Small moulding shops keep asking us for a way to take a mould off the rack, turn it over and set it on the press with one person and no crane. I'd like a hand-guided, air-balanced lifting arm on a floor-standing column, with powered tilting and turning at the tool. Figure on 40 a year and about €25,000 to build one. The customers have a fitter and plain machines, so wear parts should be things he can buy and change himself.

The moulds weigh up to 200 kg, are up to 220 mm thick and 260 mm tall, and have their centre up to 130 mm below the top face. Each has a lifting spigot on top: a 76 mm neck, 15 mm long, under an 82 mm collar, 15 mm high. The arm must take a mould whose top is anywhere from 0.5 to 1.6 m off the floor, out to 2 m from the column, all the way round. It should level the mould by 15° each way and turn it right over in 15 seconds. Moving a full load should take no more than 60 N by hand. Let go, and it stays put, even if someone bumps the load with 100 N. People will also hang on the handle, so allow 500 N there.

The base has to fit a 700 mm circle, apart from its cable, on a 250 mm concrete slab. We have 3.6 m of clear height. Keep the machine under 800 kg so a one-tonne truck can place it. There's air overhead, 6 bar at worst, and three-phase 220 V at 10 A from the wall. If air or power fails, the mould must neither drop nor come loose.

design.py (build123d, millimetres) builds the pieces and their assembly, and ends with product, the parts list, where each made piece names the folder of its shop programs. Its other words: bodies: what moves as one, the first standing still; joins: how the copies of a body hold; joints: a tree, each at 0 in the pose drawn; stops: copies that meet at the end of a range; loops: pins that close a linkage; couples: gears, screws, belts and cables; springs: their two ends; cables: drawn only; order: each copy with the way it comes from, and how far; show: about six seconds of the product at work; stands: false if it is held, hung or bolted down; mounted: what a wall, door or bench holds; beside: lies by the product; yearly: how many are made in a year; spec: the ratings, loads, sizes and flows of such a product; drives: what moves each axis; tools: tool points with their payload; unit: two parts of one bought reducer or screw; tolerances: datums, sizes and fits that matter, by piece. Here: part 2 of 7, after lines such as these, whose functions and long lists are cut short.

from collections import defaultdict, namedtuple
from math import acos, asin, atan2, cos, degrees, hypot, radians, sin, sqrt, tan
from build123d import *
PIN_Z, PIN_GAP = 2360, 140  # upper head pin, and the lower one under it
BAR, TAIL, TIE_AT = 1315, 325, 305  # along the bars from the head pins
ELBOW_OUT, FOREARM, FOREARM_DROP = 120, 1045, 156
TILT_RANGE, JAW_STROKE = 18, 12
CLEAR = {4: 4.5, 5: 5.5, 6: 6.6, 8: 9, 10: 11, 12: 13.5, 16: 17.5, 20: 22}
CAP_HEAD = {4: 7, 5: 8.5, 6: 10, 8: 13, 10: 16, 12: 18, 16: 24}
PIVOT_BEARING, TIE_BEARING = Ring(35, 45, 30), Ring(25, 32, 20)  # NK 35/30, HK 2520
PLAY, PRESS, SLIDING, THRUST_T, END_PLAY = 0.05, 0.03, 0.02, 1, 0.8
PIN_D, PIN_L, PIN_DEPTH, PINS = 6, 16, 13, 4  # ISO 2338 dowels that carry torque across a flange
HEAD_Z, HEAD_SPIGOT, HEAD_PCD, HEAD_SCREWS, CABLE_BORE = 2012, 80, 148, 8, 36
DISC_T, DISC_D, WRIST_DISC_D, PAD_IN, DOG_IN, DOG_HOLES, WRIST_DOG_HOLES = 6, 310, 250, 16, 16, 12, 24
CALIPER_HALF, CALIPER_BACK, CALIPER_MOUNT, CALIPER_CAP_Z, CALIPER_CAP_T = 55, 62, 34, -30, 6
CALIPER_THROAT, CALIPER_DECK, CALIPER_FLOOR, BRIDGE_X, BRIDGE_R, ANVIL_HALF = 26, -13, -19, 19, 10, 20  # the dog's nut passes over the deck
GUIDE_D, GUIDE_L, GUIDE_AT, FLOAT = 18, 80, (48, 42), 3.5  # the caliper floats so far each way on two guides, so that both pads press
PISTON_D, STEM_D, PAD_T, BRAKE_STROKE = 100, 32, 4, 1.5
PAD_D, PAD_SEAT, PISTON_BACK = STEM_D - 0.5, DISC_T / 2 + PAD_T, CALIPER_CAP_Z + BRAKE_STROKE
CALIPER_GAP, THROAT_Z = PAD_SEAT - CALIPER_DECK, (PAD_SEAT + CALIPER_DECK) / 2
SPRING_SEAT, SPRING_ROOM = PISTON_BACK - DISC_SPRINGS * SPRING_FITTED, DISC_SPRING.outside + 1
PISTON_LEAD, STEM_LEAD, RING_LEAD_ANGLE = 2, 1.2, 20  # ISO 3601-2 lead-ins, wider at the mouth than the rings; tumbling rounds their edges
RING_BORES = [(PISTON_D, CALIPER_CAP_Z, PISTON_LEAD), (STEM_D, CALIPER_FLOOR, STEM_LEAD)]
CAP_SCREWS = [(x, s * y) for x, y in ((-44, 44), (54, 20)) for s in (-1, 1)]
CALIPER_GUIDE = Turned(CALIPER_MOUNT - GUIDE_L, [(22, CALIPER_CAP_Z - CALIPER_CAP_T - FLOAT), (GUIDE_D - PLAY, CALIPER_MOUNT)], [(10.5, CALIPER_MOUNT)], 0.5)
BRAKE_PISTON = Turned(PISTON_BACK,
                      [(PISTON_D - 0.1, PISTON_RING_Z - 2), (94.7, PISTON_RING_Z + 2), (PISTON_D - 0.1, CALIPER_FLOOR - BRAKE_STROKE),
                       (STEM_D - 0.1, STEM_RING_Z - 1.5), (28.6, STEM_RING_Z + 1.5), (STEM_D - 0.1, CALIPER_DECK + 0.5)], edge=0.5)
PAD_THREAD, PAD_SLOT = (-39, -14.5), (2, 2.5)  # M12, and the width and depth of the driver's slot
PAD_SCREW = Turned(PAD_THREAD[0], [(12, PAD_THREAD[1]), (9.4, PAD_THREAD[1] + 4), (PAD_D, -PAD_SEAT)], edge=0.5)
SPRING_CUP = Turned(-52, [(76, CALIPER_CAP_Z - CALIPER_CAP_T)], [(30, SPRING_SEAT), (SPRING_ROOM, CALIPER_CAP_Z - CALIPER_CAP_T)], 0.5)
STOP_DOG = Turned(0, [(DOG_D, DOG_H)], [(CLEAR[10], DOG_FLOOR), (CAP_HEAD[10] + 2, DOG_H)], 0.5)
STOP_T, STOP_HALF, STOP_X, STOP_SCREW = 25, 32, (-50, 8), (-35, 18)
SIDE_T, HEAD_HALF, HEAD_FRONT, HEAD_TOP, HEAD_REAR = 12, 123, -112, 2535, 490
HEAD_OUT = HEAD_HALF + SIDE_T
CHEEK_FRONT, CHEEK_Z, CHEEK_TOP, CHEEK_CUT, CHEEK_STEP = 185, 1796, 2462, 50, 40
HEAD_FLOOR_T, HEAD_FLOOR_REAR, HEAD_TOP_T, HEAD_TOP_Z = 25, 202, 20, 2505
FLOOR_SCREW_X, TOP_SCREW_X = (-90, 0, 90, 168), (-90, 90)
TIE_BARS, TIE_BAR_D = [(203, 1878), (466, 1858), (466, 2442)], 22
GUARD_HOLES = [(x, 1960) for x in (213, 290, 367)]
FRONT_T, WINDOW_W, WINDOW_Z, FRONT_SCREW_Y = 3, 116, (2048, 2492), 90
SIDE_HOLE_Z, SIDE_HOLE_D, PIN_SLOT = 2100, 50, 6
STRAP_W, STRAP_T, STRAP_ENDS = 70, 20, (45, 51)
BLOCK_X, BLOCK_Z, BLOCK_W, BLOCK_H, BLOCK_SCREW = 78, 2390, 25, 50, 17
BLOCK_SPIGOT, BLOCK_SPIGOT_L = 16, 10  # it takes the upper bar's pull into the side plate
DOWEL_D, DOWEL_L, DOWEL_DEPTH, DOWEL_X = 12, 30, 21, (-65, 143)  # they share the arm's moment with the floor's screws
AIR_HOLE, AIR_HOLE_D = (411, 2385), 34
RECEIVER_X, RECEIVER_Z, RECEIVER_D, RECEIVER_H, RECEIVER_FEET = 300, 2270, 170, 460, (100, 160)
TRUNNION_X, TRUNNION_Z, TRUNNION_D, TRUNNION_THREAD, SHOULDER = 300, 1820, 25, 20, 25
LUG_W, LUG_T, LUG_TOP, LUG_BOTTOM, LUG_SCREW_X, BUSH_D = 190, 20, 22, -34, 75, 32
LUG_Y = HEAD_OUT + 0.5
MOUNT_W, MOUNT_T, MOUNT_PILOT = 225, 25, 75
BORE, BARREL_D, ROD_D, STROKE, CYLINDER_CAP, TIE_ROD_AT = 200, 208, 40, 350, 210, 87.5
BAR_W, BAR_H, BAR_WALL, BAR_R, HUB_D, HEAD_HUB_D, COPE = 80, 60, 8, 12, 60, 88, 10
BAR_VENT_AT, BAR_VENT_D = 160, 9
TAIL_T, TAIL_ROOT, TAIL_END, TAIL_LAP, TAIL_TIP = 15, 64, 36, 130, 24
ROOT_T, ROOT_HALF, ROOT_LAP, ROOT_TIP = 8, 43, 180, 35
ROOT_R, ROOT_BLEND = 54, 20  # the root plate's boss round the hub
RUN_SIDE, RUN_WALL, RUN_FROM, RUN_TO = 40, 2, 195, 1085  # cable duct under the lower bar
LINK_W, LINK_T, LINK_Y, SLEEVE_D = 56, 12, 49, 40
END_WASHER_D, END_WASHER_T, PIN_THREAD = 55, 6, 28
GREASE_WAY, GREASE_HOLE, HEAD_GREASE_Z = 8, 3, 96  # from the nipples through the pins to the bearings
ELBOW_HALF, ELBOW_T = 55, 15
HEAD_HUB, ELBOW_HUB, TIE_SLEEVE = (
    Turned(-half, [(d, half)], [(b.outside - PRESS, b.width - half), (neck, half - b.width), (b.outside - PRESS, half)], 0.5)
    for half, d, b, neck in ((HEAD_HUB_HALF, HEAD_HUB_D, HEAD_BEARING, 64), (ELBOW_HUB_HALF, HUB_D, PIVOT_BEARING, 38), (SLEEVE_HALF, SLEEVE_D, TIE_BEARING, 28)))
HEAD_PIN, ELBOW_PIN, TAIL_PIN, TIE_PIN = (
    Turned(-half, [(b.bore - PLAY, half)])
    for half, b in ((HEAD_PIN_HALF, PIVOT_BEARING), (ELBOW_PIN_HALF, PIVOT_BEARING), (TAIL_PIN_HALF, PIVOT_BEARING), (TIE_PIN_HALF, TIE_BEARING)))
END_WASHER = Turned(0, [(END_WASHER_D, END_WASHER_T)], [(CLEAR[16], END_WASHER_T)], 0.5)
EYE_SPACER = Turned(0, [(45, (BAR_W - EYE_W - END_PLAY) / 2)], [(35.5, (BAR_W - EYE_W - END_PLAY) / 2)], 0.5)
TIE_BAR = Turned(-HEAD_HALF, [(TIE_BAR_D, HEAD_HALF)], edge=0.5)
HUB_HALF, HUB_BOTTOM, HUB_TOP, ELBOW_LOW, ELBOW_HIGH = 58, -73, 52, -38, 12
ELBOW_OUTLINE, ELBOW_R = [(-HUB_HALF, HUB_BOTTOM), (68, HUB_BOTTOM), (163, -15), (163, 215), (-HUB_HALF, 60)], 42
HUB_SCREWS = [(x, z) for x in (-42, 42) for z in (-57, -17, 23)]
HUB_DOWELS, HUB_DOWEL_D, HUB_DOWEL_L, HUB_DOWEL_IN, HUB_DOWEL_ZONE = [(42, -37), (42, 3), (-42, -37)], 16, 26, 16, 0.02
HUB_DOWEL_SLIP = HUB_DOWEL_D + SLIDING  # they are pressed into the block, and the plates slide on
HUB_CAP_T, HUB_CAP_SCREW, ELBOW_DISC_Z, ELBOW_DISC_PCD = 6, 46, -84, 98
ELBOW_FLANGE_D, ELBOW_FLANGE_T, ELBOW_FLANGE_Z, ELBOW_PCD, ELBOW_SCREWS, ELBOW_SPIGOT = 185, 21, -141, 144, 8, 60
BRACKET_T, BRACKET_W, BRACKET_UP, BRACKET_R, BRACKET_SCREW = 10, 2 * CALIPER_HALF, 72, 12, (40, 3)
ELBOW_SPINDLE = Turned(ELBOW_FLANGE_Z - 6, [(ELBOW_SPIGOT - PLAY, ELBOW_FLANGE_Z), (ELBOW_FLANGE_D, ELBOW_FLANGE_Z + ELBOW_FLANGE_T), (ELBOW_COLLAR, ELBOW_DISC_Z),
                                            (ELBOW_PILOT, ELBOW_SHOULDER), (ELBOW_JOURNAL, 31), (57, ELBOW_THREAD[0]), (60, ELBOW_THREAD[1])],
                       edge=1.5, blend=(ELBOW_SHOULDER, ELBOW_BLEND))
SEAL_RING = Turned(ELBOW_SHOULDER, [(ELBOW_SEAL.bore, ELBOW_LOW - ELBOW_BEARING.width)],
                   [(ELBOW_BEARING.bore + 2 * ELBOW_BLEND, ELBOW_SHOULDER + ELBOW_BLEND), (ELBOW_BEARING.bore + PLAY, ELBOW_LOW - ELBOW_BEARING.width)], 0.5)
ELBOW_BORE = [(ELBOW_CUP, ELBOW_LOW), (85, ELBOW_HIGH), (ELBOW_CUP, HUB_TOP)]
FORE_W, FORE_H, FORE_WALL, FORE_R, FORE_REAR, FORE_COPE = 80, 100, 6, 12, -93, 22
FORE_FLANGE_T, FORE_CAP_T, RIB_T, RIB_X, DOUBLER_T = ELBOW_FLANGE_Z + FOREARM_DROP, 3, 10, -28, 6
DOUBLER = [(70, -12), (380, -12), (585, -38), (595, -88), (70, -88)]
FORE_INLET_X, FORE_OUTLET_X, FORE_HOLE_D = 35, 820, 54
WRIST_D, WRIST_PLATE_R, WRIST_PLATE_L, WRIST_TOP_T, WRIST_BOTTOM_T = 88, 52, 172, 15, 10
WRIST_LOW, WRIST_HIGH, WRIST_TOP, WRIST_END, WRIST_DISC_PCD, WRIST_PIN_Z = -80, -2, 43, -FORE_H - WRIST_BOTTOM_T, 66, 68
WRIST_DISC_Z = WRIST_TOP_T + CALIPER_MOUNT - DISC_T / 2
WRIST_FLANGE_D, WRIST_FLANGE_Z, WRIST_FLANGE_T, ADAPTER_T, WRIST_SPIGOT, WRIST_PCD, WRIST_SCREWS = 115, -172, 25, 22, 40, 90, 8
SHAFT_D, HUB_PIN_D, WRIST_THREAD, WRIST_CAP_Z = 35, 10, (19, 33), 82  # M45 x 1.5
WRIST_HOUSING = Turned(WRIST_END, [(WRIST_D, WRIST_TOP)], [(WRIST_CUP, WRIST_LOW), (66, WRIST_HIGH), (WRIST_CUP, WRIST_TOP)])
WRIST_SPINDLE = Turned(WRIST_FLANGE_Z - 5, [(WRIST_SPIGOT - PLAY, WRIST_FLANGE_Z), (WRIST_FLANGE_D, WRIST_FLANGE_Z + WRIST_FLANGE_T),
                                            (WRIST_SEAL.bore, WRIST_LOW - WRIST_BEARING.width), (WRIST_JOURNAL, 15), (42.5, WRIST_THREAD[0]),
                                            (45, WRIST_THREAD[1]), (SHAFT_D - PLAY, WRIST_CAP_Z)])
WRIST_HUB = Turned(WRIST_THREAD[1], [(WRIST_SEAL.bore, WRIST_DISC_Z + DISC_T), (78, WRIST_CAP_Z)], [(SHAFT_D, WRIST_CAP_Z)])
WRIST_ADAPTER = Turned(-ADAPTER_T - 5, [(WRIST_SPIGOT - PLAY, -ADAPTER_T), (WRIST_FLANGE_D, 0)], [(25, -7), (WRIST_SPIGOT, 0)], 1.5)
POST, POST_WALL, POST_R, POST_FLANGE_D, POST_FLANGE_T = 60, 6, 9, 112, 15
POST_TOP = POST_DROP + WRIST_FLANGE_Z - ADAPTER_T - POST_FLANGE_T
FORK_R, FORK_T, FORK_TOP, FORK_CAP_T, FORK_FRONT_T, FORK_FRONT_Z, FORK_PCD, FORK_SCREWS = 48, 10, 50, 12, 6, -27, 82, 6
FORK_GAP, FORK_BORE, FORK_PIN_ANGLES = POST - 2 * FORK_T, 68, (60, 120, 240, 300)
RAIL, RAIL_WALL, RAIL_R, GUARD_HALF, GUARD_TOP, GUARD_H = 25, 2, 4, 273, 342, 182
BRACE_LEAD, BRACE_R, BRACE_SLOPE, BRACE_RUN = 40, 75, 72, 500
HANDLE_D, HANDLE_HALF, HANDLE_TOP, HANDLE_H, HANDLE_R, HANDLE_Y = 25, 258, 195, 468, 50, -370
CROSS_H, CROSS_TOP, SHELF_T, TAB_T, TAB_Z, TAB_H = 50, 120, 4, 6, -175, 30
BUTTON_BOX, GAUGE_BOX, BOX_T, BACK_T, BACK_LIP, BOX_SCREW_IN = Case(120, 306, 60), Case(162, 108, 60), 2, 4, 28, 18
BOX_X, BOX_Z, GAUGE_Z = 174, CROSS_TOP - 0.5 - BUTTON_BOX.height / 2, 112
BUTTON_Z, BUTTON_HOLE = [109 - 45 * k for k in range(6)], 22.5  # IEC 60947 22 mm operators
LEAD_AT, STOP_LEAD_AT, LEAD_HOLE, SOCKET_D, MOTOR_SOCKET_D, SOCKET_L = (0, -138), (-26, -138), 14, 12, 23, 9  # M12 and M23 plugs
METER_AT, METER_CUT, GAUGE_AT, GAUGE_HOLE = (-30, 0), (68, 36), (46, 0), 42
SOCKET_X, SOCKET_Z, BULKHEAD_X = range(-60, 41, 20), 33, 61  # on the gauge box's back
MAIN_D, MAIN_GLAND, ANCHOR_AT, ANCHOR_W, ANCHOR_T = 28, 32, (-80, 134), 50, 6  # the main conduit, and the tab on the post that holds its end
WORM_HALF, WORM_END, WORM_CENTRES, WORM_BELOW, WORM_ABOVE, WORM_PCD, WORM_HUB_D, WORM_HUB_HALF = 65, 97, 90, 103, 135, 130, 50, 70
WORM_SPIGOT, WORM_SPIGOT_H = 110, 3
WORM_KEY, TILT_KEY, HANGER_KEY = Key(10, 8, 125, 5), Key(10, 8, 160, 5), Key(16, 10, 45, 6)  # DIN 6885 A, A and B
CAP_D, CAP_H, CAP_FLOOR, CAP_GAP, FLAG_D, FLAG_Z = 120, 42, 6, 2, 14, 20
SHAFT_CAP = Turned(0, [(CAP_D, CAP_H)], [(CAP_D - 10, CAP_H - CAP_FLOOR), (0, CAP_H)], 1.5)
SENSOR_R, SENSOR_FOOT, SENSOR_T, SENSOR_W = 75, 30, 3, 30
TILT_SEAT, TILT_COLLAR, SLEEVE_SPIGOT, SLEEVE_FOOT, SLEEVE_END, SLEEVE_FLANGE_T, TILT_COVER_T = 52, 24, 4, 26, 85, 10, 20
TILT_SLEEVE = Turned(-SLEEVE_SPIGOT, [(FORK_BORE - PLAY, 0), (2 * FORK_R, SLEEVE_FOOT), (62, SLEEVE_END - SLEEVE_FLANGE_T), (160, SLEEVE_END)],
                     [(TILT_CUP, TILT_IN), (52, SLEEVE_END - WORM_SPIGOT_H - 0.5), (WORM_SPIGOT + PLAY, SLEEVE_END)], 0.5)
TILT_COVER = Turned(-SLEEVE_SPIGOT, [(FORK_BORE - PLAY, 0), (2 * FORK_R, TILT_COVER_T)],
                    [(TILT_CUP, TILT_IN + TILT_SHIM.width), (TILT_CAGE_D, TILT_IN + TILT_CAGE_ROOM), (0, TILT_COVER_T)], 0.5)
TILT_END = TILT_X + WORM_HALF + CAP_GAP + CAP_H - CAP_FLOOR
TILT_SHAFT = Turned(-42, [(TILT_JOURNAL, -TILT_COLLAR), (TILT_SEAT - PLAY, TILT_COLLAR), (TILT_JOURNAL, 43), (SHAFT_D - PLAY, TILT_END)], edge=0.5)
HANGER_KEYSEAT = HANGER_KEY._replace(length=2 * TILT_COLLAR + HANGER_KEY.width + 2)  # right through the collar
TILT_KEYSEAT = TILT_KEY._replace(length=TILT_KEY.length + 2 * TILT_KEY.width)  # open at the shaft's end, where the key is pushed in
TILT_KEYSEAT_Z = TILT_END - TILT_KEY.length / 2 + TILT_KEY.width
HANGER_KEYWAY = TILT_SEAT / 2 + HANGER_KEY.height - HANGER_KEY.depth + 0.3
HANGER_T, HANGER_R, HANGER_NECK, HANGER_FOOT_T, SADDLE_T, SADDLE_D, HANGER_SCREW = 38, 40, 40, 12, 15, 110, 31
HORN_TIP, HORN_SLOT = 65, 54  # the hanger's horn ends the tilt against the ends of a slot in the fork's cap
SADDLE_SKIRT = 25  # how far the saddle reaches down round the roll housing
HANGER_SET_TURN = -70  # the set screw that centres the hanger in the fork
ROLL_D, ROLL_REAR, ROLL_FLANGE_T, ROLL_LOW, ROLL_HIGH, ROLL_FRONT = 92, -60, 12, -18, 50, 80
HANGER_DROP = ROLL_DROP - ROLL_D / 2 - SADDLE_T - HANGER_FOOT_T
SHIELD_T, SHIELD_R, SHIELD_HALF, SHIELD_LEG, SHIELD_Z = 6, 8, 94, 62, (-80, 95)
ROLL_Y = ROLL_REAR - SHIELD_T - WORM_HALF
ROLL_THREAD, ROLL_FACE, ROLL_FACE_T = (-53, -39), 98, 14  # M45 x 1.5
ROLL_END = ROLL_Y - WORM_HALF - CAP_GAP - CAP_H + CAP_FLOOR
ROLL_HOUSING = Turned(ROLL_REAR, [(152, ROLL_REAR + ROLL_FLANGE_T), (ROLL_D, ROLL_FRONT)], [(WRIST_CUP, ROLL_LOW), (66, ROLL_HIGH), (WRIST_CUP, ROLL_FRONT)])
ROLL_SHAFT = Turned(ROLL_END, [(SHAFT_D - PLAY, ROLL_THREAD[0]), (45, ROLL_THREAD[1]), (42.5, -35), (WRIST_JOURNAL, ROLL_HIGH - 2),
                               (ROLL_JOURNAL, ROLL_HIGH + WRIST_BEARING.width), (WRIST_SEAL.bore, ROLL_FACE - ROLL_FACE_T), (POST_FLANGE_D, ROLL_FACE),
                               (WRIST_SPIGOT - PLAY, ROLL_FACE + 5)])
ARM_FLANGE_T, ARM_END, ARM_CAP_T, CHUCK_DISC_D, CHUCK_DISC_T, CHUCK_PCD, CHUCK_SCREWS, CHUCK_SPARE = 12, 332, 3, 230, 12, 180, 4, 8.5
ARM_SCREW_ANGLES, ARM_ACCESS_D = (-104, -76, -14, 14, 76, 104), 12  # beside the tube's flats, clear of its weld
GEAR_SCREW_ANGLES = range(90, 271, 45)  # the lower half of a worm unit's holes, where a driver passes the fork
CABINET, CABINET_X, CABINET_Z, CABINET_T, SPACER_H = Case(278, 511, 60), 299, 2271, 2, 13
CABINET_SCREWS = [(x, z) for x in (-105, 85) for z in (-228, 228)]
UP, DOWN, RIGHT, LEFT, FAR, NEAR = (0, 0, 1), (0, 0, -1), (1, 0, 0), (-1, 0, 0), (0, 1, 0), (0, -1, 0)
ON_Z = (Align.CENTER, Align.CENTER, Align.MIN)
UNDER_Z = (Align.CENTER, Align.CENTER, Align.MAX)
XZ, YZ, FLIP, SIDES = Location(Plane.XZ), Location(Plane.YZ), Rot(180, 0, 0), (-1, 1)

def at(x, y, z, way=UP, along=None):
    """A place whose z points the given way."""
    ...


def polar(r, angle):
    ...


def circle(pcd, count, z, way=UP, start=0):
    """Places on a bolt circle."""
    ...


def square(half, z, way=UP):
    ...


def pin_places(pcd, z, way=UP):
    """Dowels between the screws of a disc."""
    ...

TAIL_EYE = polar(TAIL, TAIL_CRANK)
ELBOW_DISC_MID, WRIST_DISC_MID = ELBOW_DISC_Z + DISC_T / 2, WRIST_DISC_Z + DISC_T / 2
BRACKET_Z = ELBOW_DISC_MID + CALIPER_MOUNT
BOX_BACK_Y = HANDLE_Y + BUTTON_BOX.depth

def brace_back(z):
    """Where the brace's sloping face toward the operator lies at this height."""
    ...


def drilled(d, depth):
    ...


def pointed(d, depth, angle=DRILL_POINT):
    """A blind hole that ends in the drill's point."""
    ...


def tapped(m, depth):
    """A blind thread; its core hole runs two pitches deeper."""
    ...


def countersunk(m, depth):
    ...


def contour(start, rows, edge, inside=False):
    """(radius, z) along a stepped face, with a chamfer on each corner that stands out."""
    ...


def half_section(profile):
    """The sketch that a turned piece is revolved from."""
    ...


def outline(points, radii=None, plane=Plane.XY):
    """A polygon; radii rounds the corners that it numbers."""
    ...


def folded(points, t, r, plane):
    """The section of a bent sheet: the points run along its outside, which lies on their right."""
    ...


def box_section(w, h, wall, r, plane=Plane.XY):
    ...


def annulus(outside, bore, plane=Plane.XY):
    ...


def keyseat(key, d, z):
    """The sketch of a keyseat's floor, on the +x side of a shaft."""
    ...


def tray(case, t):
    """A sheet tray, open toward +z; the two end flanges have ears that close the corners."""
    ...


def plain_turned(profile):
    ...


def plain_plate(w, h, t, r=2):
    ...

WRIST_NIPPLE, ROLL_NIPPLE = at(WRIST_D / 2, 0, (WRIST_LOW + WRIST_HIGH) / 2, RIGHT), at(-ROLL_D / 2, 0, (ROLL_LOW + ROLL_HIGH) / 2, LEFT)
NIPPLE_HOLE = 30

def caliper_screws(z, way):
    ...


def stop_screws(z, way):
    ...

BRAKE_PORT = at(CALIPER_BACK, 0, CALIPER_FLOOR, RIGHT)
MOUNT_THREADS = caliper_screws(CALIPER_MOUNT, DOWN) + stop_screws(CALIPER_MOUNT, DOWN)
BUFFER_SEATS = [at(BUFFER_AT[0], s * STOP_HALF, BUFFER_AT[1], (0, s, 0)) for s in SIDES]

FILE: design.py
def make_caliper_body():
    """The cylinder below the disc, the anvil above it, and the bridge between them, which slides on the guides."""
    top, half, back, anvil = CALIPER_MOUNT - FLOAT, CALIPER_HALF, CALIPER_BACK, ANVIL_HALF
    tee = [(back, -half), (back, half), (BRIDGE_X, half), (BRIDGE_X, anvil), (-anvil, anvil), (-anvil, -anvil), (BRIDGE_X, -anvil), (BRIDGE_X, -half)]
    with BuildPart() as part:
        with Locations((-half, 0, CALIPER_CAP_Z)):
            Box(half + back, 2 * half, CALIPER_DECK - CALIPER_CAP_Z, align=(Align.MIN, Align.CENTER, Align.MIN))
        extrude(outline(tee, {3: BRIDGE_R, 6: BRIDGE_R}, Plane.XY.offset(CALIPER_DECK)), amount=top - CALIPER_DECK)
        with BuildSketch(Plane.XZ):
            with Locations((-half, THROAT_Z)):
                SlotOverall(2 * (half + CALIPER_THROAT), CALIPER_GAP)
        extrude(amount=half, both=True, mode=Mode.SUBTRACT)
        with Locations(at(0, 0, CALIPER_CAP_Z, DOWN)):
            drilled(PISTON_D, CALIPER_FLOOR - CALIPER_CAP_Z)
            drilled(STEM_D, -CALIPER_CAP_Z)
        for d, mouth, lead in RING_BORES:
            with Locations(at(0, 0, mouth, DOWN)):
                Cone(d / 2, d / 2 + lead * tan(radians(RING_LEAD_ANGLE)), lead, align=UNDER_Z, mode=Mode.SUBTRACT)
        with Locations([at(x, y, CALIPER_CAP_Z, DOWN) for x, y in CAP_SCREWS]):
            tapped(6, 12)
        with Locations(caliper_screws(CALIPER_CAP_Z, DOWN)):
            drilled(GUIDE_D, top - CALIPER_CAP_Z)
        with Locations(BRAKE_PORT):
            tapped(6, 11)
    return part.part


def make_caliper_guide():
    return plain_turned(CALIPER_GUIDE)


def make_brake_piston():
    with BuildPart() as part:
        revolve(half_section(BRAKE_PISTON), Axis.Z)
        Hole(6)
    return part.part


def make_pad_screw():
    """Its head carries the moving pad. It is turned by its slot with the air on, and locked by a nut on the piston's back."""
    with BuildPart() as part:
        revolve(half_section(PAD_SCREW), Axis.Z)
        with Locations((0, 0, PAD_SCREW.start)):
            Box(PAD_D, *PAD_SLOT, align=ON_Z, mode=Mode.SUBTRACT)
    return part.part


def make_brake_pad():
    with BuildPart() as part:
        Cylinder(PAD_D / 2, PAD_T, align=ON_Z)
    return part.part


def make_caliper_cap():
    """It ends the piston's stroke, and carries the springs' cup."""
    with BuildPart() as part:
        with BuildSketch():
            with Locations(((CALIPER_BACK - CALIPER_HALF) / 2, 0)):
                RectangleRounded(CALIPER_BACK + CALIPER_HALF, 2 * CALIPER_HALF, 2)
            Circle(SPRING_ROOM / 2, mode=Mode.SUBTRACT)
        extrude(amount=CALIPER_CAP_T)
        with Locations([(x, y, CALIPER_CAP_T) for x, y in CAP_SCREWS]):
            countersunk(6, CALIPER_CAP_T)
        with Locations(caliper_screws(CALIPER_CAP_T, UP)):
            drilled(GUIDE_D + 0.5, CALIPER_CAP_T)
    return part.part


def make_spring_cup():
    """The hole in its floor vents the springs' room, and lets a box spanner reach the pad screw's nut."""
    return plain_turned(SPRING_CUP)


def make_stop_dog():
    return plain_turned(STOP_DOG)


def make_stop_block():
    """It is bolted to the caliper's mount, so that the dog's blow passes the caliper by."""
    (front, back), half, slot = STOP_X, STOP_HALF, ANVIL_HALF + 1.5
    corners = [(front, -half), (back, -half), (back, -slot), (-slot, -slot), (-slot, slot), (back, slot), (back, half), (front, half)]
    with BuildPart() as part:
        extrude(outline(corners, {0: 3, 3: 1.5, 4: 1.5, 7: 3}), amount=STOP_T)
        with Locations(stop_screws(STOP_T, UP)):
            countersunk(10, STOP_T)
        with Locations(BUFFER_SEATS):
            drilled(8, half)
    return part.part


# ---------------------------------------------------------------- head
SIDE_SCREWS = [*((x, HEAD_Z + HEAD_FLOOR_T / 2) for x in FLOOR_SCREW_X), *((x, HEAD_TOP_Z + HEAD_TOP_T / 2) for x in TOP_SCREW_X), *TIE_BARS]
DOWELS = [(x, HEAD_Z + HEAD_FLOOR_T / 2) for x in DOWEL_X]
BLOCK_SCREWS = [(x * BLOCK_X, BLOCK_Z + z * BLOCK_SCREW) for x in SIDES for z in SIDES]
RECEIVER_SCREWS = [(RECEIVER_X + x * RECEIVER_FEET[0], RECEIVER_Z + z * RECEIVER_FEET[1]) for x in SIDES for z in SIDES]
SLEW_CALIPER = Pos(DISC_D / 2 - PAD_IN, 0, HEAD_Z - CALIPER_MOUNT)


def head_side(fixings):
    """A side plate, drawn at its height above the floor."""
    corners = [(HEAD_FRONT, HEAD_Z), (CHEEK_FRONT, HEAD_Z), (CHEEK_FRONT, CHEEK_Z), (HEAD_REAR - CHEEK_CUT, CHEEK_Z), (HEAD_REAR, CHEEK_Z + CHEEK_CUT),
               (HEAD_REAR, CHEEK_TOP), (HEAD_REAR - CHEEK_STEP, CHEEK_TOP), (HEAD_REAR - CHEEK_STEP, HEAD_TOP), (HEAD_FRONT, HEAD_TOP)]
    with BuildPart() as part:
        extrude(outline(corners, {0: 3, 1: 15, 2: 25, 3: 20, 4: 20, 5: 20, 6: 10, 7: 20, 8: 20}), amount=SIDE_T)
        with BuildSketch():
            with Locations((0, PIN_Z)):
                SlotOverall(PIVOT_BEARING.bore + PIN_SLOT, PIVOT_BEARING.bore + 0.4)
        extrude(amount=SIDE_T, mode=Mode.SUBTRACT)
        for d, spots in ((PIVOT_BEARING.bore, [(0, PIN_Z - PIN_GAP)]), (SIDE_HOLE_D, [(0, SIDE_HOLE_Z)]), (AIR_HOLE_D, [AIR_HOLE]), (CLEAR[12], SIDE_SCREWS),
                         (TRUNNION_THREAD, [(TRUNNION_X, TRUNNION_Z)]), (DOWEL_D, DOWELS), (BLOCK_SPIGOT, [(s * BLOCK_X, BLOCK_Z) for s in SIDES]),
                         (8, BLOCK_SCREWS + GUARD_HOLES + fixings)):
            with Locations([at(x, z, SIDE_T) for x, z in spots]):
                drilled(d, SIDE_T)
    return part.part


def make_near_side():
    return head_side([(CABINET_X + x, CABINET_Z + z) for x, z in CABINET_SCREWS])


def make_far_side():
    return head_side(RECEIVER_SCREWS)


def edge_threads(xs, t):
    """The threads in a cross plate's edges, for the side plates and the front."""
    with Locations([at(x, s * HEAD_HALF, t / 2, (0, s, 0)) for x in xs for s in SIDES]):
        tapped(12, 22)
    with Locations([at(HEAD_FRONT, s * FRONT_SCREW_Y, t / 2, LEFT) for s in SIDES]):
        tapped(6, 12)


def make_head_floor():
    with BuildPart() as part:
        with Locations((HEAD_FRONT, 0, 0)):
            Box(HEAD_FLOOR_REAR - HEAD_FRONT, 2 * HEAD_HALF, HEAD_FLOOR_T, align=(Align.MIN, Align.CENTER, Align.MIN))
        with Locations((0, 0, HEAD_FLOOR_T)):
            drilled(HEAD_SPIGOT, HEAD_FLOOR_T)
        with Locations(circle(HEAD_PCD, HEAD_SCREWS, HEAD_FLOOR_T, start=22.5)):
            drilled(CLEAR[12], HEAD_FLOOR_T)
        with Locations([Pos(SLEW_CALIPER.position.X, 0, 0) * place for place in caliper_screws(HEAD_FLOOR_T, UP)]):
            drilled(10, HEAD_FLOOR_T)
        edge_threads(FLOOR_SCREW_X, HEAD_FLOOR_T)
        with Locations([at(x, s * HEAD_HALF, HEAD_FLOOR_T / 2, (0, s, 0)) for x in DOWEL_X for s in SIDES]):
            pointed(DOWEL_D, DOWEL_DEPTH, 118)
    return part.part


def make_head_top():
    with BuildPart() as part:
        Box(-2 * HEAD_FRONT, 2 * HEAD_HALF, HEAD_TOP_T, align=ON_Z)
        edge_threads(TOP_SCREW_X, HEAD_TOP_T)
    return part.part


FRONT_SCREWS = [(s * FRONT_SCREW_Y, z) for s in SIDES for z in (HEAD_Z + HEAD_FLOOR_T / 2, HEAD_TOP_Z + HEAD_TOP_T / 2)]


def make_head_front():
    top = HEAD_TOP_Z + HEAD_TOP_T
    with BuildPart() as part:
        with BuildSketch():
            with Locations((0, (HEAD_Z + top) / 2)):
                RectangleRounded(2 * HEAD_OUT, top - HEAD_Z, 3)
            with Locations((0, sum(WINDOW_Z) / 2)):
                RectangleRounded(WINDOW_W, WINDOW_Z[1] - WINDOW_Z[0], 6, mode=Mode.SUBTRACT)
        extrude(amount=FRONT_T)
        with Locations([at(y, z, FRONT_T) for y, z in FRONT_SCREWS]):
            drilled(CLEAR[6], FRONT_T)
    return part.part


def tapped_rod(profile, m, depth):
    """A round bar with a thread in each end."""
    with BuildPart() as part:
        revolve(half_section(profile), Axis.Z)
        with Locations(at(0, 0, -profile.start), at(0, 0, profile.start, DOWN)):
            tapped(m, depth)
    return part.part


def make_tie_bar():
    return tapped_rod(TIE_BAR, 12, 22)


def make_pin_strap():
    over, under = STRAP_ENDS
    with BuildPart() as part:
        with BuildSketch():
            with Locations((0, (over - under - PIN_GAP) / 2)):
                RectangleRounded(STRAP_W, over + PIN_GAP + under, 3)
        extrude(amount=STRAP_T)
        with Locations((0, 0, STRAP_T), (0, -PIN_GAP, STRAP_T)):
            drilled(PIVOT_BEARING.bore, STRAP_T)
    return part.part


def make_adjuster_block():
    with BuildPart() as part:
        Box(BLOCK_W, BLOCK_H, BLOCK_W, align=ON_Z)
        Cylinder((BLOCK_SPIGOT - SLIDING) / 2, BLOCK_SPIGOT_L, align=UNDER_Z)
        with Locations([(0, s * BLOCK_SCREW, BLOCK_W) for s in SIDES]):
            drilled(CLEAR[8], BLOCK_W)
        with Locations(at(BLOCK_W / 2, 0, BLOCK_W / 2, RIGHT)):
            drilled(12, BLOCK_W)
    return part.part


LUG_SCREWS = [(x * LUG_SCREW_X, y * (LUG_Y + LUG_T / 2)) for x in SIDES for y in SIDES]


def make_trunnion_plate():
    with BuildPart() as part:
        with BuildSketch():
            RectangleRounded(MOUNT_W, 2 * (LUG_Y + LUG_T + 3), 3)
            Circle(MOUNT_PILOT / 2 + 0.3, mode=Mode.SUBTRACT)
        extrude(amount=MOUNT_T)
        with Locations(square(TIE_ROD_AT, MOUNT_T)):
            drilled(CLEAR[16], MOUNT_T)
        with Locations([(x, y, MOUNT_T) for x, y in LUG_SCREWS]):
            drilled(CLEAR[12], MOUNT_T)
    return part.part


def make_trunnion_lug():
    w = LUG_W / 2
    with BuildPart() as part:
        extrude(outline([(-w, LUG_BOTTOM), (w, LUG_BOTTOM), (w, LUG_TOP), (-w, LUG_TOP)], {2: 3, 3: 3}), amount=LUG_T)
        with Locations((0, 0, LUG_T)):
            drilled(BUSH_D, LUG_T)
        with Locations([at(s * LUG_SCREW_X, LUG_BOTTOM, LUG_T / 2, NEAR) for s in SIDES]):
            tapped(12, 28)
    return part.part


# ---------------------------------------------------------------- parallelogram: the bars run toward -x from the head pins
BAR_HOLES = [(d, at(-x, BAR_W / 2, 0, FAR)) for d, x in ((HEAD_HUB_D, 0), (BAR_VENT_D, BAR_VENT_AT), (SLEEVE_D, TIE_AT), (HUB_D, BAR))]


def make_bar_tube():
    with BuildPart() as part:
        extrude(box_section(BAR_W, BAR_H, BAR_WALL, BAR_R, Plane.YZ.offset(COPE - BAR)), amount=BAR - 2 * COPE)
        for d, place in BAR_HOLES:
            with Locations(place):
                drilled(d, BAR_W)
    return part.part


def make_head_hub():
    return plain_turned(HEAD_HUB)


def make_elbow_hub():
    return plain_turned(ELBOW_HUB)


def make_tie_sleeve():
    return plain_turned(TIE_SLEEVE)


def make_tail_plate():
    x, y = TAIL_EYE
    corners = [(-TAIL_LAP, -TAIL_TIP), (0, -TAIL_ROOT), (x + TAIL_END, y + 4 - TAIL_END), (x + TAIL_END, y + TAIL_END - 4), (0, TAIL_ROOT),
               (-TAIL_LAP, TAIL_TIP)]
    with BuildPart() as part:
        extrude(outline(corners, {0: 8, 1: 100, 2: 30, 3: 30, 4: 100, 5: 8}), amount=TAIL_T)
        with Locations((0, 0, TAIL_T)):
            drilled(HEAD_HUB_D + 0.4, TAIL_T)
        with Locations((x, y, TAIL_T)):
            drilled(PIVOT_BEARING.bore, TAIL_T)
    return part.part


def make_root_plate():
    corners = [(-ROOT_LAP, -ROOT_TIP), (0, -ROOT_HALF), (0, ROOT_HALF), (-ROOT_LAP, ROOT_TIP)]
    with BuildPart() as part:
        with BuildSketch() as sketch:
            add(outline(corners, {0: 4, 3: 4}))
            Circle(ROOT_R)
            fillet(sketch.vertices().filter_by_position(Axis.X, -ROOT_R, 0), ROOT_BLEND)
        extrude(amount=ROOT_T)
        with Locations((0, 0, ROOT_T)):
            drilled(HEAD_HUB_D + 0.4, ROOT_T)
        with Locations((-BAR_VENT_AT, 0, ROOT_T)):
            drilled(BAR_VENT_D, ROOT_T)
    return part.part


def make_cable_duct():
    with BuildPart() as part:
        extrude(box_section(RUN_SIDE, RUN_SIDE, RUN_WALL, 3 * RUN_WALL, Plane.YZ), amount=RUN_TO - RUN_FROM)
    return part.part


def make_tie_link():
    with BuildPart() as part:
        with BuildSketch():
            with Locations((0, -PIN_GAP / 2)):
                SlotCenterToCenter(PIN_GAP, LINK_W, rotation=90)
        extrude(amount=LINK_T)
        with Locations((0, 0, LINK_T), (0, -PIN_GAP, LINK_T)):
            drilled(TIE_BEARING.bore, LINK_T)
    return part.part


def grease_holes(profile, z):
    """The cross holes of a pin, at z on each side of its middle."""
    return [at(profile.outside[0][0] / 2, 0, spot, RIGHT) for spot in sorted({-z, z})]


def greased_pin(profile, z=0):
    with BuildPart() as part:
        add(tapped_rod(profile, 16, PIN_THREAD))
        with Locations(at(0, 0, -profile.start), at(0, 0, profile.start, DOWN)):
            pointed(GREASE_WAY, -profile.start - z + (GREASE_HOLE if z else 0))
        with Locations(grease_holes(profile, z)):
            drilled(GREASE_HOLE, profile.outside[0][0])
    return part.part

def make_head_pin():
    return greased_pin(HEAD_PIN, HEAD_GREASE_Z)


def make_elbow_pin():
    return greased_pin(ELBOW_PIN)


def make_tail_pin():
    return greased_pin(TAIL_PIN)


def make_tie_pin():
    return greased_pin(TIE_PIN)


def make_end_washer():
    return plain_turned(END_WASHER)


def make_eye_spacer():
    return plain_turned(EYE_SPACER)


# ---------------------------------------------------------------- elbow
BRACKET_SCREWS = [at(-HUB_HALF, s * BRACKET_SCREW[0], BRACKET_SCREW[1], LEFT) for s in SIDES]
ELBOW_CALIPER = Pos(PAD_IN - DISC_D / 2, 0, ELBOW_DISC_MID) * Rot(0, 0, 180)


def elbow_plate(outer, inner):
    with BuildPart() as part:
        extrude(outline(ELBOW_OUTLINE, {0: 3, 1: 10, 2: 20, 3: ELBOW_R, 4: 10}), amount=ELBOW_T)
        with Locations([(ELBOW_OUT, z, ELBOW_T) for z in (0, PIN_GAP)]):
            drilled(PIVOT_BEARING.bore, ELBOW_T)
        with Locations([at(x, z, ELBOW_T * (outer == UP), outer) for x, z in HUB_SCREWS]):
            countersunk(12, ELBOW_T)
        with Locations([at(x, z, ELBOW_T * (inner == UP), inner) for x, z in HUB_DOWELS]):
            drilled(HUB_DOWEL_SLIP, HUB_DOWEL_L - HUB_DOWEL_IN + 0.5)
    return part.part


def make_near_elbow_plate():
    return elbow_plate(UP, DOWN)


def make_far_elbow_plate():
    return elbow_plate(DOWN, UP)


def make_elbow_block():
    with BuildPart() as part:
        with Locations((0, 0, HUB_BOTTOM)):
            Box(2 * HUB_HALF, 2 * ELBOW_HALF, HUB_TOP - HUB_BOTTOM, align=ON_Z)
        bore = contour(HUB_BOTTOM, ELBOW_BORE, 0, True)
        revolve(outline([(0, HUB_BOTTOM), *bore, (0, HUB_TOP)], plane=Plane.XZ), Axis.Z, mode=Mode.SUBTRACT)
        with Locations([at(x, s * ELBOW_HALF, z, (0, s, 0)) for x, z in HUB_SCREWS for s in SIDES]):
            tapped(12, 18)
        with Locations([at(x, s * ELBOW_HALF, z, (0, s, 0)) for x, z in HUB_DOWELS for s in SIDES]):
            drilled(HUB_DOWEL_D, HUB_DOWEL_IN)
        with Locations(square(HUB_CAP_SCREW, HUB_TOP)):
            tapped(5, 12)
        with Locations(BRACKET_SCREWS):
            tapped(12, 18)
    return part.part


def make_elbow_cap():
    with BuildPart() as part:
        with BuildSketch():
            RectangleRounded(2 * HUB_HALF, 2 * ELBOW_HALF - 2, 3)
        extrude(amount=HUB_CAP_T)
        with Locations(square(HUB_CAP_SCREW, HUB_CAP_T)):
            drilled(CLEAR[5], HUB_CAP_T)
        with Locations((0, 0, HUB_CAP_T)):
            drilled(6, HUB_CAP_T)  # for the grease nipple
    return part.part


def make_elbow_spindle():
    with BuildPart() as part:
        revolve(half_section(ELBOW_SPINDLE), Axis.Z)
        with Locations(circle(ELBOW_PCD, ELBOW_SCREWS, ELBOW_FLANGE_Z + ELBOW_FLANGE_T, start=22.5)):
            drilled(CLEAR[12], ELBOW_FLANGE_T)
        with Locations(circle(ELBOW_DISC_PCD, 8, ELBOW_DISC_Z)):
            tapped(6, 12)
        with Locations(pin_places(ELBOW_DISC_PCD, ELBOW_DISC_Z)):
            pointed(PIN_D, PIN_DEPTH, 118)
    return part.part


def make_seal_ring():
    """It bridges the spindle's fillet, so that the cone has a square shoulder; the seal runs on it."""
    return plain_turned(SEAL_RING)


def make_brake_bracket():
    tip = ELBOW_CALIPER.position.X - CALIPER_BACK
    with BuildPart() as part:
        extrude(folded([(tip, 0), (-HUB_HALF, 0), (-HUB_HALF, BRACKET_UP)], BRACKET_T, BRACKET_R, Plane.XZ), amount=BRACKET_W / 2, both=True)
        with Locations([Pos(0, 0, -BRACKET_Z) * place * FLIP for place in BRACKET_SCREWS]):
            drilled(CLEAR[12], BRACKET_T)
        with Locations([Pos(0, 0, -BRACKET_Z) * ELBOW_CALIPER * place for place in MOUNT_THREADS]):
            drilled(10, BRACKET_T)
    return part.part


# ---------------------------------------------------------------- forearm and wrist
WRIST_CALIPER = Pos(PAD_IN - WRIST_DISC_D / 2, 0, WRIST_DISC_MID) * Rot(0, 180, 0)
FORE_HOLES = [at(FORE_INLET_X, FORE_W / 2, 0, FAR), at(FORE_OUTLET_X, 0, -FORE_H / 2, DOWN)]


def make_forearm_tube():
    with BuildPart() as part:
        extrude(box_section(FORE_W, FORE_H, FORE_WALL, FORE_R, Plane.YZ.offset(FORE_REAR)), amount=FOREARM - FORE_COPE - FORE_REAR)
        with Locations((FOREARM, 0, FORE_H / 2)):
            drilled(WRIST_D, FORE_H)
        with Locations(FORE_HOLES):
            drilled(FORE_HOLE_D, FORE_WALL)
    return part.part


def make_forearm_flange():
    with BuildPart() as part:
        extrude(annulus(ELBOW_FLANGE_D - 5, ELBOW_SPIGOT), amount=FORE_FLANGE_T)
        with Locations(circle(ELBOW_PCD, ELBOW_SCREWS, FORE_FLANGE_T, start=22.5)):
            drilled(12, FORE_FLANGE_T)
    return part.part


def make_forearm_rib():
    with BuildPart() as part:
        extrude(outline([(0, 0), (0, FORE_R - FORE_H), (8, FORE_R - FORE_H), (42, -8), (42, 0)]), amount=RIB_T)
    return part.part


def make_forearm_doubler():
    with BuildPart() as part:
        extrude(outline(DOUBLER, {0: 8, 1: 300, 2: 15, 3: 8, 4: 8}), amount=DOUBLER_T)
    return part.part


def make_forearm_cap():
    return plain_plate(FORE_W, FORE_H, FORE_CAP_T, FORE_R)


def wrist_plate(t, width, threads):
    with BuildPart() as part:
        with BuildSketch():
            Circle(WRIST_PLATE_R)
            Rectangle(WRIST_PLATE_L, width, align=(Align.MAX, Align.CENTER))
            Circle(WRIST_D / 2 + 0.2, mode=Mode.SUBTRACT)
        extrude(amount=t)
        if threads:
            with Locations(threads):
                drilled(10, t)
    return part.part


def make_wrist_top_plate():
    return wrist_plate(WRIST_TOP_T, 2 * WRIST_PLATE_R, [WRIST_CALIPER * place for place in MOUNT_THREADS])


def make_wrist_bottom_plate():
    return wrist_plate(WRIST_BOTTOM_T, FORE_W, [])


def make_wrist_housing():
    with BuildPart() as part:
        revolve(half_section(WRIST_HOUSING), Axis.Z)
        with Locations(WRIST_NIPPLE):
            drilled(6, NIPPLE_HOLE)
    return part.part


def make_wrist_spindle():
    with BuildPart() as part:
        revolve(half_section(WRIST_SPINDLE), Axis.Z)
        with Locations(circle(WRIST_PCD, WRIST_SCREWS, WRIST_FLANGE_Z + WRIST_FLANGE_T, start=22.5)):
            drilled(CLEAR[10], WRIST_FLANGE_T)
        with Locations(at(0, SHAFT_D / 2, WRIST_PIN_Z, FAR)):
            drilled(HUB_PIN_D, SHAFT_D)
    return part.part


def make_wrist_hub():
    d = WRIST_HUB.outside[-1][0]
    with BuildPart() as part:
        revolve(half_section(WRIST_HUB), Axis.Z)
        with Locations(circle(WRIST_DISC_PCD, 8, WRIST_DISC_Z + DISC_T, DOWN)):
            tapped(4, 7.5)
        with Locations(pin_places(WRIST_DISC_PCD, WRIST_DISC_Z + DISC_T, DOWN)):
            pointed(PIN_D, PIN_DEPTH, 118)
        with Locations(at(0, d / 2, WRIST_PIN_Z, FAR)):
            drilled(HUB_PIN_D, d)
    return part.part


def make_wrist_adapter():
    with BuildPart() as part:
        revolve(half_section(WRIST_ADAPTER), Axis.Z)
        with Locations(circle(WRIST_PCD, WRIST_SCREWS, 0, start=22.5)):
            drilled(CLEAR[10], ADAPTER_T)
    return part.part


# ---------------------------------------------------------------- post, guard and handle
def make_post_flange():
    with BuildPart() as part:
        extrude(annulus(POST_FLANGE_D, WRIST_SPIGOT), amount=POST_FLANGE_T)
        with Locations(circle(WRIST_PCD, WRIST_SCREWS, POST_FLANGE_T, start=22.5)):
            drilled(10, POST_FLANGE_T)
    return part.part


def make_post_tube():
    with BuildPart() as part:
        extrude(box_section(POST, POST, POST_WALL, POST_R), amount=POST_TOP - FORK_TOP - FORK_CAP_T)
    return part.part


def make_fork_cap():
    with BuildPart() as part:
        add(plain_plate(POST, 2 * FORK_R, FORK_CAP_T))
        Box(FORK_GAP, HORN_SLOT, FORK_CAP_T, align=ON_Z, mode=Mode.SUBTRACT)
    return part.part


def make_conduit_tab():
    with BuildPart() as part:
        with BuildSketch():
            Circle(ANCHOR_W / 2)
            Rectangle(ANCHOR_W, -ANCHOR_AT[0] - POST / 2, align=(Align.CENTER, Align.MIN))
            Circle(MAIN_GLAND / 2 + 0.25, mode=Mode.SUBTRACT)
        extrude(amount=ANCHOR_T)
    return part.part


def fork_pins(z):
    return [at(*polar(FORK_PCD / 2, a), z) for a in FORK_PIN_ANGLES]


def make_fork_cheek():
    """Its top is the fork's outside, which is faced after welding."""
    with BuildPart() as part:
        with BuildSketch():
            Circle(FORK_R)
            Rectangle(2 * FORK_R, FORK_TOP, align=(Align.CENTER, Align.MIN))
            Circle(FORK_BORE / 2, mode=Mode.SUBTRACT)
        extrude(amount=FORK_T)
        with Locations(circle(FORK_PCD, FORK_SCREWS, FORK_T, start=30)):
            drilled(8, FORK_T)
        with Locations(fork_pins(FORK_T)):
            drilled(PIN_D, FORK_T)
    return part.part


def make_fork_front():
    return plain_plate(FORK_GAP, FORK_TOP - FORK_FRONT_Z, FORK_FRONT_T, 1)


def mitred_rail(length):
    """A guard tube along x, mitred at both ends; its long side lies toward +y."""
    half, r = length / 2, RAIL / 2
    with BuildPart() as part:
        extrude(box_section(RAIL, RAIL, RAIL_WALL, RAIL_R, Plane.YZ), amount=half, both=True)
        for s in SIDES:
            split(bisect_by=Plane((s * (half - r), 0, 0), z_dir=(-s, 1, 0)))
    return part.part


def make_guard_rail():
    return mitred_rail(2 * GUARD_HALF)


def make_guard_upright():
    return mitred_rail(GUARD_H)


def make_brace():
    with BuildPart() as part:
        with BuildLine():
            lead = Line((0, 0), (BRACE_LEAD, 0))
            knee = JernArc(lead @ 1, lead % 1, BRACE_R, -BRACE_SLOPE)
            PolarLine(knee @ 1, BRACE_RUN, -BRACE_SLOPE)
        sweep(box_section(RAIL, RAIL, RAIL_WALL, RAIL_R, Plane.YZ))
    return part.part


def make_handle_half():  # the loop is butt-welded from two halves
    w, h = HANDLE_HALF, HANDLE_H / 2
    with BuildPart() as part:
        with BuildLine():
            FilletPolyline((0, h), (w, h), (w, -h), (0, -h), radius=HANDLE_R)
        sweep(annulus(HANDLE_D, HANDLE_D - 2 * RAIL_WALL, Plane((0, h, 0), z_dir=RIGHT)))
    return part.part


def make_cross_bar():
    with BuildPart() as part:
        extrude(box_section(RAIL, CROSS_H, RAIL_WALL, RAIL_R, Plane.YZ), amount=GUARD_HALF - RAIL, both=True)
    return part.part


def make_handle_shelf():
    """It is cut back to the brace and the cross bar, so that the roll motor swings 7 clear of it."""
    inner, edge, back = BOX_X - BUTTON_BOX.width / 2, HANDLE_HALF - HANDLE_D / 2, BOX_BACK_Y + RAIL - RAIL_R
    tube, brace = HANDLE_Y + HANDLE_D / 2, brace_back(CROSS_TOP)
    with BuildPart() as part:
        extrude(outline([(inner, HANDLE_Y), (edge, HANDLE_Y), (edge, tube), (GUARD_HALF, tube), (GUARD_HALF, brace), (GUARD_HALF - RAIL, brace),
                         (GUARD_HALF - RAIL, back), (inner, back)], {0: 3, 6: 30, 7: 3}), amount=SHELF_T)
    return part.part


def make_handle_tab():
    tube, low, high = HANDLE_Y + HANDLE_D / 2, TAB_Z - TAB_H / 2, TAB_Z + TAB_H / 2
    with BuildPart() as part:
        extrude(outline([(tube, low), (brace_back(low), low), (brace_back(high), high), (tube, high)]), amount=TAB_T)
    return part.part


def box_screws(case, x):
    """The four screws that hold a box on its back, x from its middle."""
    return [at(s * x, k * case.height / 4, case.depth - BOX_SCREW_IN, (s, 0, 0)) for s in SIDES for k in SIDES]


def control_box(case):
    with BuildPart() as part:
        add(tray(case, BOX_T))
        with Locations(box_screws(case, case.width / 2)):
            drilled(CLEAR[4], BOX_T)
    return part.part


def make_button_box():
    with BuildPart() as part:
        add(control_box(BUTTON_BOX))
        with Locations([(0, z, BOX_T) for z in BUTTON_Z]):
            drilled(BUTTON_HOLE, BOX_T)
    return part.part


def make_gauge_box():
    with BuildPart() as part:
        add(control_box(GAUGE_BOX))
        with Locations((-METER_AT[0], METER_AT[1], 0)):
            Box(*METER_CUT, BOX_T, align=ON_Z, mode=Mode.SUBTRACT)
        with Locations((-GAUGE_AT[0], GAUGE_AT[1], BOX_T)):
            drilled(GAUGE_HOLE, BOX_T)
    return part.part


def box_back(case, d, holes):
    w = case.width / 2 - BOX_T - 0.3
    with BuildPart() as part:
        extrude(folded([(-w, BACK_LIP), (-w, 0), (w, 0), (w, BACK_LIP)], BACK_T, BACK_T, Plane.XZ), amount=case.height / 2 - BOX_T - 0.3, both=True)
        with Locations([Pos(0, 0, case.depth) * Rot(0, 180, 0) * place for place in box_screws(case, w)]):
            drilled(4, BACK_T)
        with Locations([(x, y, BACK_T) for x, y in holes]):
            drilled(d, BACK_T)
    return part.part


def make_button_box_back():
    return box_back(BUTTON_BOX, LEAD_HOLE, [LEAD_AT])


def make_stop_box_back():
    """The stop button has a plug of its own."""
    return box_back(BUTTON_BOX, LEAD_HOLE, [LEAD_AT, STOP_LEAD_AT])


def module_screws(z, way):
    return [at(x, SOCKET_Z + 11, z, way) for x in (SOCKET_X[0] + 10, SOCKET_X[-1] - 10)]


def make_gauge_box_back():
    with BuildPart() as part:
        add(box_back(GAUGE_BOX, LEAD_HOLE, [(x, SOCKET_Z) for x in (*SOCKET_X, BULKHEAD_X)]))
        with Locations(module_screws(BACK_T, UP)):
            drilled(CLEAR[4], BACK_T)
    return part.part


# ---------------------------------------------------------------- tilt and roll
SLEEVE_GEAR_SCREWS = [at(*polar(WORM_PCD / 2, a - 90), SLEEVE_END - SLEEVE_FLANGE_T, DOWN) for a in GEAR_SCREW_ANGLES]


def make_tilt_sleeve():
    with BuildPart() as part:
        revolve(half_section(TILT_SLEEVE), Axis.Z)
        with Locations(circle(FORK_PCD, FORK_SCREWS, SLEEVE_FOOT, start=30)):
            drilled(CLEAR[8], SLEEVE_FOOT)
        with Locations(circle(FORK_PCD, FORK_SCREWS, SLEEVE_END, start=30)):
            drilled(CAP_HEAD[8] + 1, SLEEVE_FLANGE_T)
        with Locations(fork_pins(SLEEVE_FOOT)):
            drilled(PIN_D, SLEEVE_FOOT)
        with Locations(SLEEVE_GEAR_SCREWS):
            countersunk(10, SLEEVE_FLANGE_T)
    return part.part


def make_tilt_cover():
    with BuildPart() as part:
        revolve(half_section(TILT_COVER), Axis.Z)
        with Locations(circle(FORK_PCD, FORK_SCREWS, TILT_COVER_T, start=30)):
            drilled(CLEAR[8], TILT_COVER_T)
    return part.part


def make_tilt_shaft():
    with BuildPart() as part:
        revolve(half_section(TILT_SHAFT), Axis.Z)
        for turn in (0, 180):
            extrude(Rot(0, 0, turn) * keyseat(HANGER_KEYSEAT, TILT_SEAT, 0), amount=HANGER_KEY.height, mode=Mode.SUBTRACT)
        extrude(keyseat(TILT_KEYSEAT, SHAFT_D, TILT_KEYSEAT_Z), amount=TILT_KEY.height, mode=Mode.SUBTRACT)
        with Locations((0, 0, TILT_END)):
            tapped(8, 18)
    return part.part


def make_hanger():
    """Its neck runs toward -x, its horn toward +x; two opposed keys share the torque."""
    flank = [(x, (HORN_SLOT / 2 - x * sin(radians(TILT_RANGE))) / cos(radians(TILT_RANGE))) for x in (0, HORN_TIP)]
    with BuildPart() as part:
        with BuildSketch() as sketch:
            Circle(HANGER_R)
            Rectangle(HANGER_DROP, HANGER_NECK, align=(Align.MAX, Align.CENTER))
            Polygon(*((x, -y) for x, y in flank), *flank[::-1], align=None)
            fillet(sketch.vertices().filter_by_position(Axis.X, -HANGER_R, HANGER_R), 12)
            Circle(TILT_SEAT / 2, mode=Mode.SUBTRACT)
            Rectangle(2 * HANGER_KEYWAY, HANGER_KEY.width, mode=Mode.SUBTRACT)
        extrude(amount=HANGER_T)
        with Locations(Rot(0, 0, HANGER_SET_TURN) * at(HANGER_R, 0, HANGER_T / 2, RIGHT)):
            drilled(8, HANGER_R / 2)
    return part.part


def saddle_outline():
    with BuildSketch() as sketch:
        Circle(SADDLE_D / 2)
        with Locations((0, ROLL_REAR + ROLL_FLANGE_T)):
            Rectangle(SADDLE_D, SADDLE_D, align=(Align.CENTER, Align.MAX), mode=Mode.SUBTRACT)
    return sketch.sketch


def make_hanger_foot():
    with BuildPart() as part:
        extrude(saddle_outline(), amount=HANGER_FOOT_T)
        with Locations(square(HANGER_SCREW, HANGER_FOOT_T)):
            drilled(CLEAR[10], HANGER_FOOT_T)
    return part.part


def make_roll_saddle():
    """It is coped to the housing, whose top lies on z = 0, and welded all round."""
    with BuildPart() as part:
        extrude(saddle_outline(), amount=SADDLE_T)
        extrude(saddle_outline(), amount=-SADDLE_SKIRT)
        with Locations(at(0, SADDLE_D / 2, -ROLL_D / 2, FAR)):
            drilled(ROLL_D, SADDLE_D)
        with Locations(square(HANGER_SCREW, SADDLE_T)):
            tapped(10, 15)
    return part.part


def make_roll_housing():
    with BuildPart() as part:
        revolve(half_section(ROLL_HOUSING), Axis.Z)
        with Locations([(*polar(WORM_PCD / 2, a), ROLL_REAR + ROLL_FLANGE_T) for a in GEAR_SCREW_ANGLES]):
            drilled(CLEAR[10], ROLL_FLANGE_T)
        with Locations(ROLL_NIPPLE):
            drilled(6, NIPPLE_HOLE)
    return part.part


def make_gear_shield():
    w, (low, high) = SHIELD_HALF, SHIELD_Z
    with BuildPart() as part:
        extrude(folded([(-w, SHIELD_LEG), (-w, 0), (w, 0), (w, SHIELD_LEG)], SHIELD_T, SHIELD_R, Plane.XZ.offset(-high)), amount=high - low)
        with Locations((0, 0, SHIELD_T)):
            drilled(WORM_SPIGOT + 0.5, SHIELD_T)
        with Locations([(*polar(WORM_PCD / 2, a + 90), SHIELD_T) for a in GEAR_SCREW_ANGLES]):
            drilled(CLEAR[10], SHIELD_T)
    return part.part


def make_roll_shaft():
    with BuildPart() as part:
        revolve(half_section(ROLL_SHAFT), Axis.Z)
        extrude(keyseat(WORM_KEY, SHAFT_D, ROLL_Y), amount=WORM_KEY.height, mode=Mode.SUBTRACT)
        with Locations([(*polar(WRIST_PCD / 2, a), ROLL_FACE) for a in ARM_SCREW_ANGLES]):
            drilled(10, ROLL_FACE_T)
        with Locations(at(0, 0, ROLL_END, DOWN)):
            tapped(8, 18)
    return part.part


def make_shaft_cap():
    """The hole in its rim is the flag for the home sensor."""
    with BuildPart() as part:
        revolve(half_section(SHAFT_CAP), Axis.Z)
        with Locations((0, 0, CAP_H)):
            countersunk(8, CAP_FLOOR)
        with Locations(at(0, -CAP_D / 2, FLAG_Z, NEAR)):
            drilled(FLAG_D, 10)
    return part.part


SENSOR_SCREWS = [at(x * 8, -SENSOR_R - SENSOR_FOOT + 12, SENSOR_T) for x in SIDES]


def make_sensor_bracket():
    with BuildPart() as part:
        extrude(folded([(-SENSOR_R - SENSOR_FOOT + 4, 0), (-SENSOR_R + 4, 0), (-SENSOR_R + 4, CAP_GAP + FLAG_Z + 12)], SENSOR_T, SENSOR_T, Plane.YZ),
                amount=SENSOR_W / 2, both=True)
        with Locations(SENSOR_SCREWS):
            drilled(CLEAR[5], SENSOR_T)
        with Locations(at(0, -SENSOR_R + 4, CAP_GAP + FLAG_Z, FAR)):
            drilled(8, SENSOR_T)
    return part.part


def make_arm_flange():
    with BuildPart() as part:
        extrude(annulus(POST_FLANGE_D, WRIST_SPIGOT), amount=ARM_FLANGE_T)
        with Locations([(*polar(WRIST_PCD / 2, a), ARM_FLANGE_T) for a in ARM_SCREW_ANGLES]):
            drilled(CLEAR[10], ARM_FLANGE_T)
    return part.part
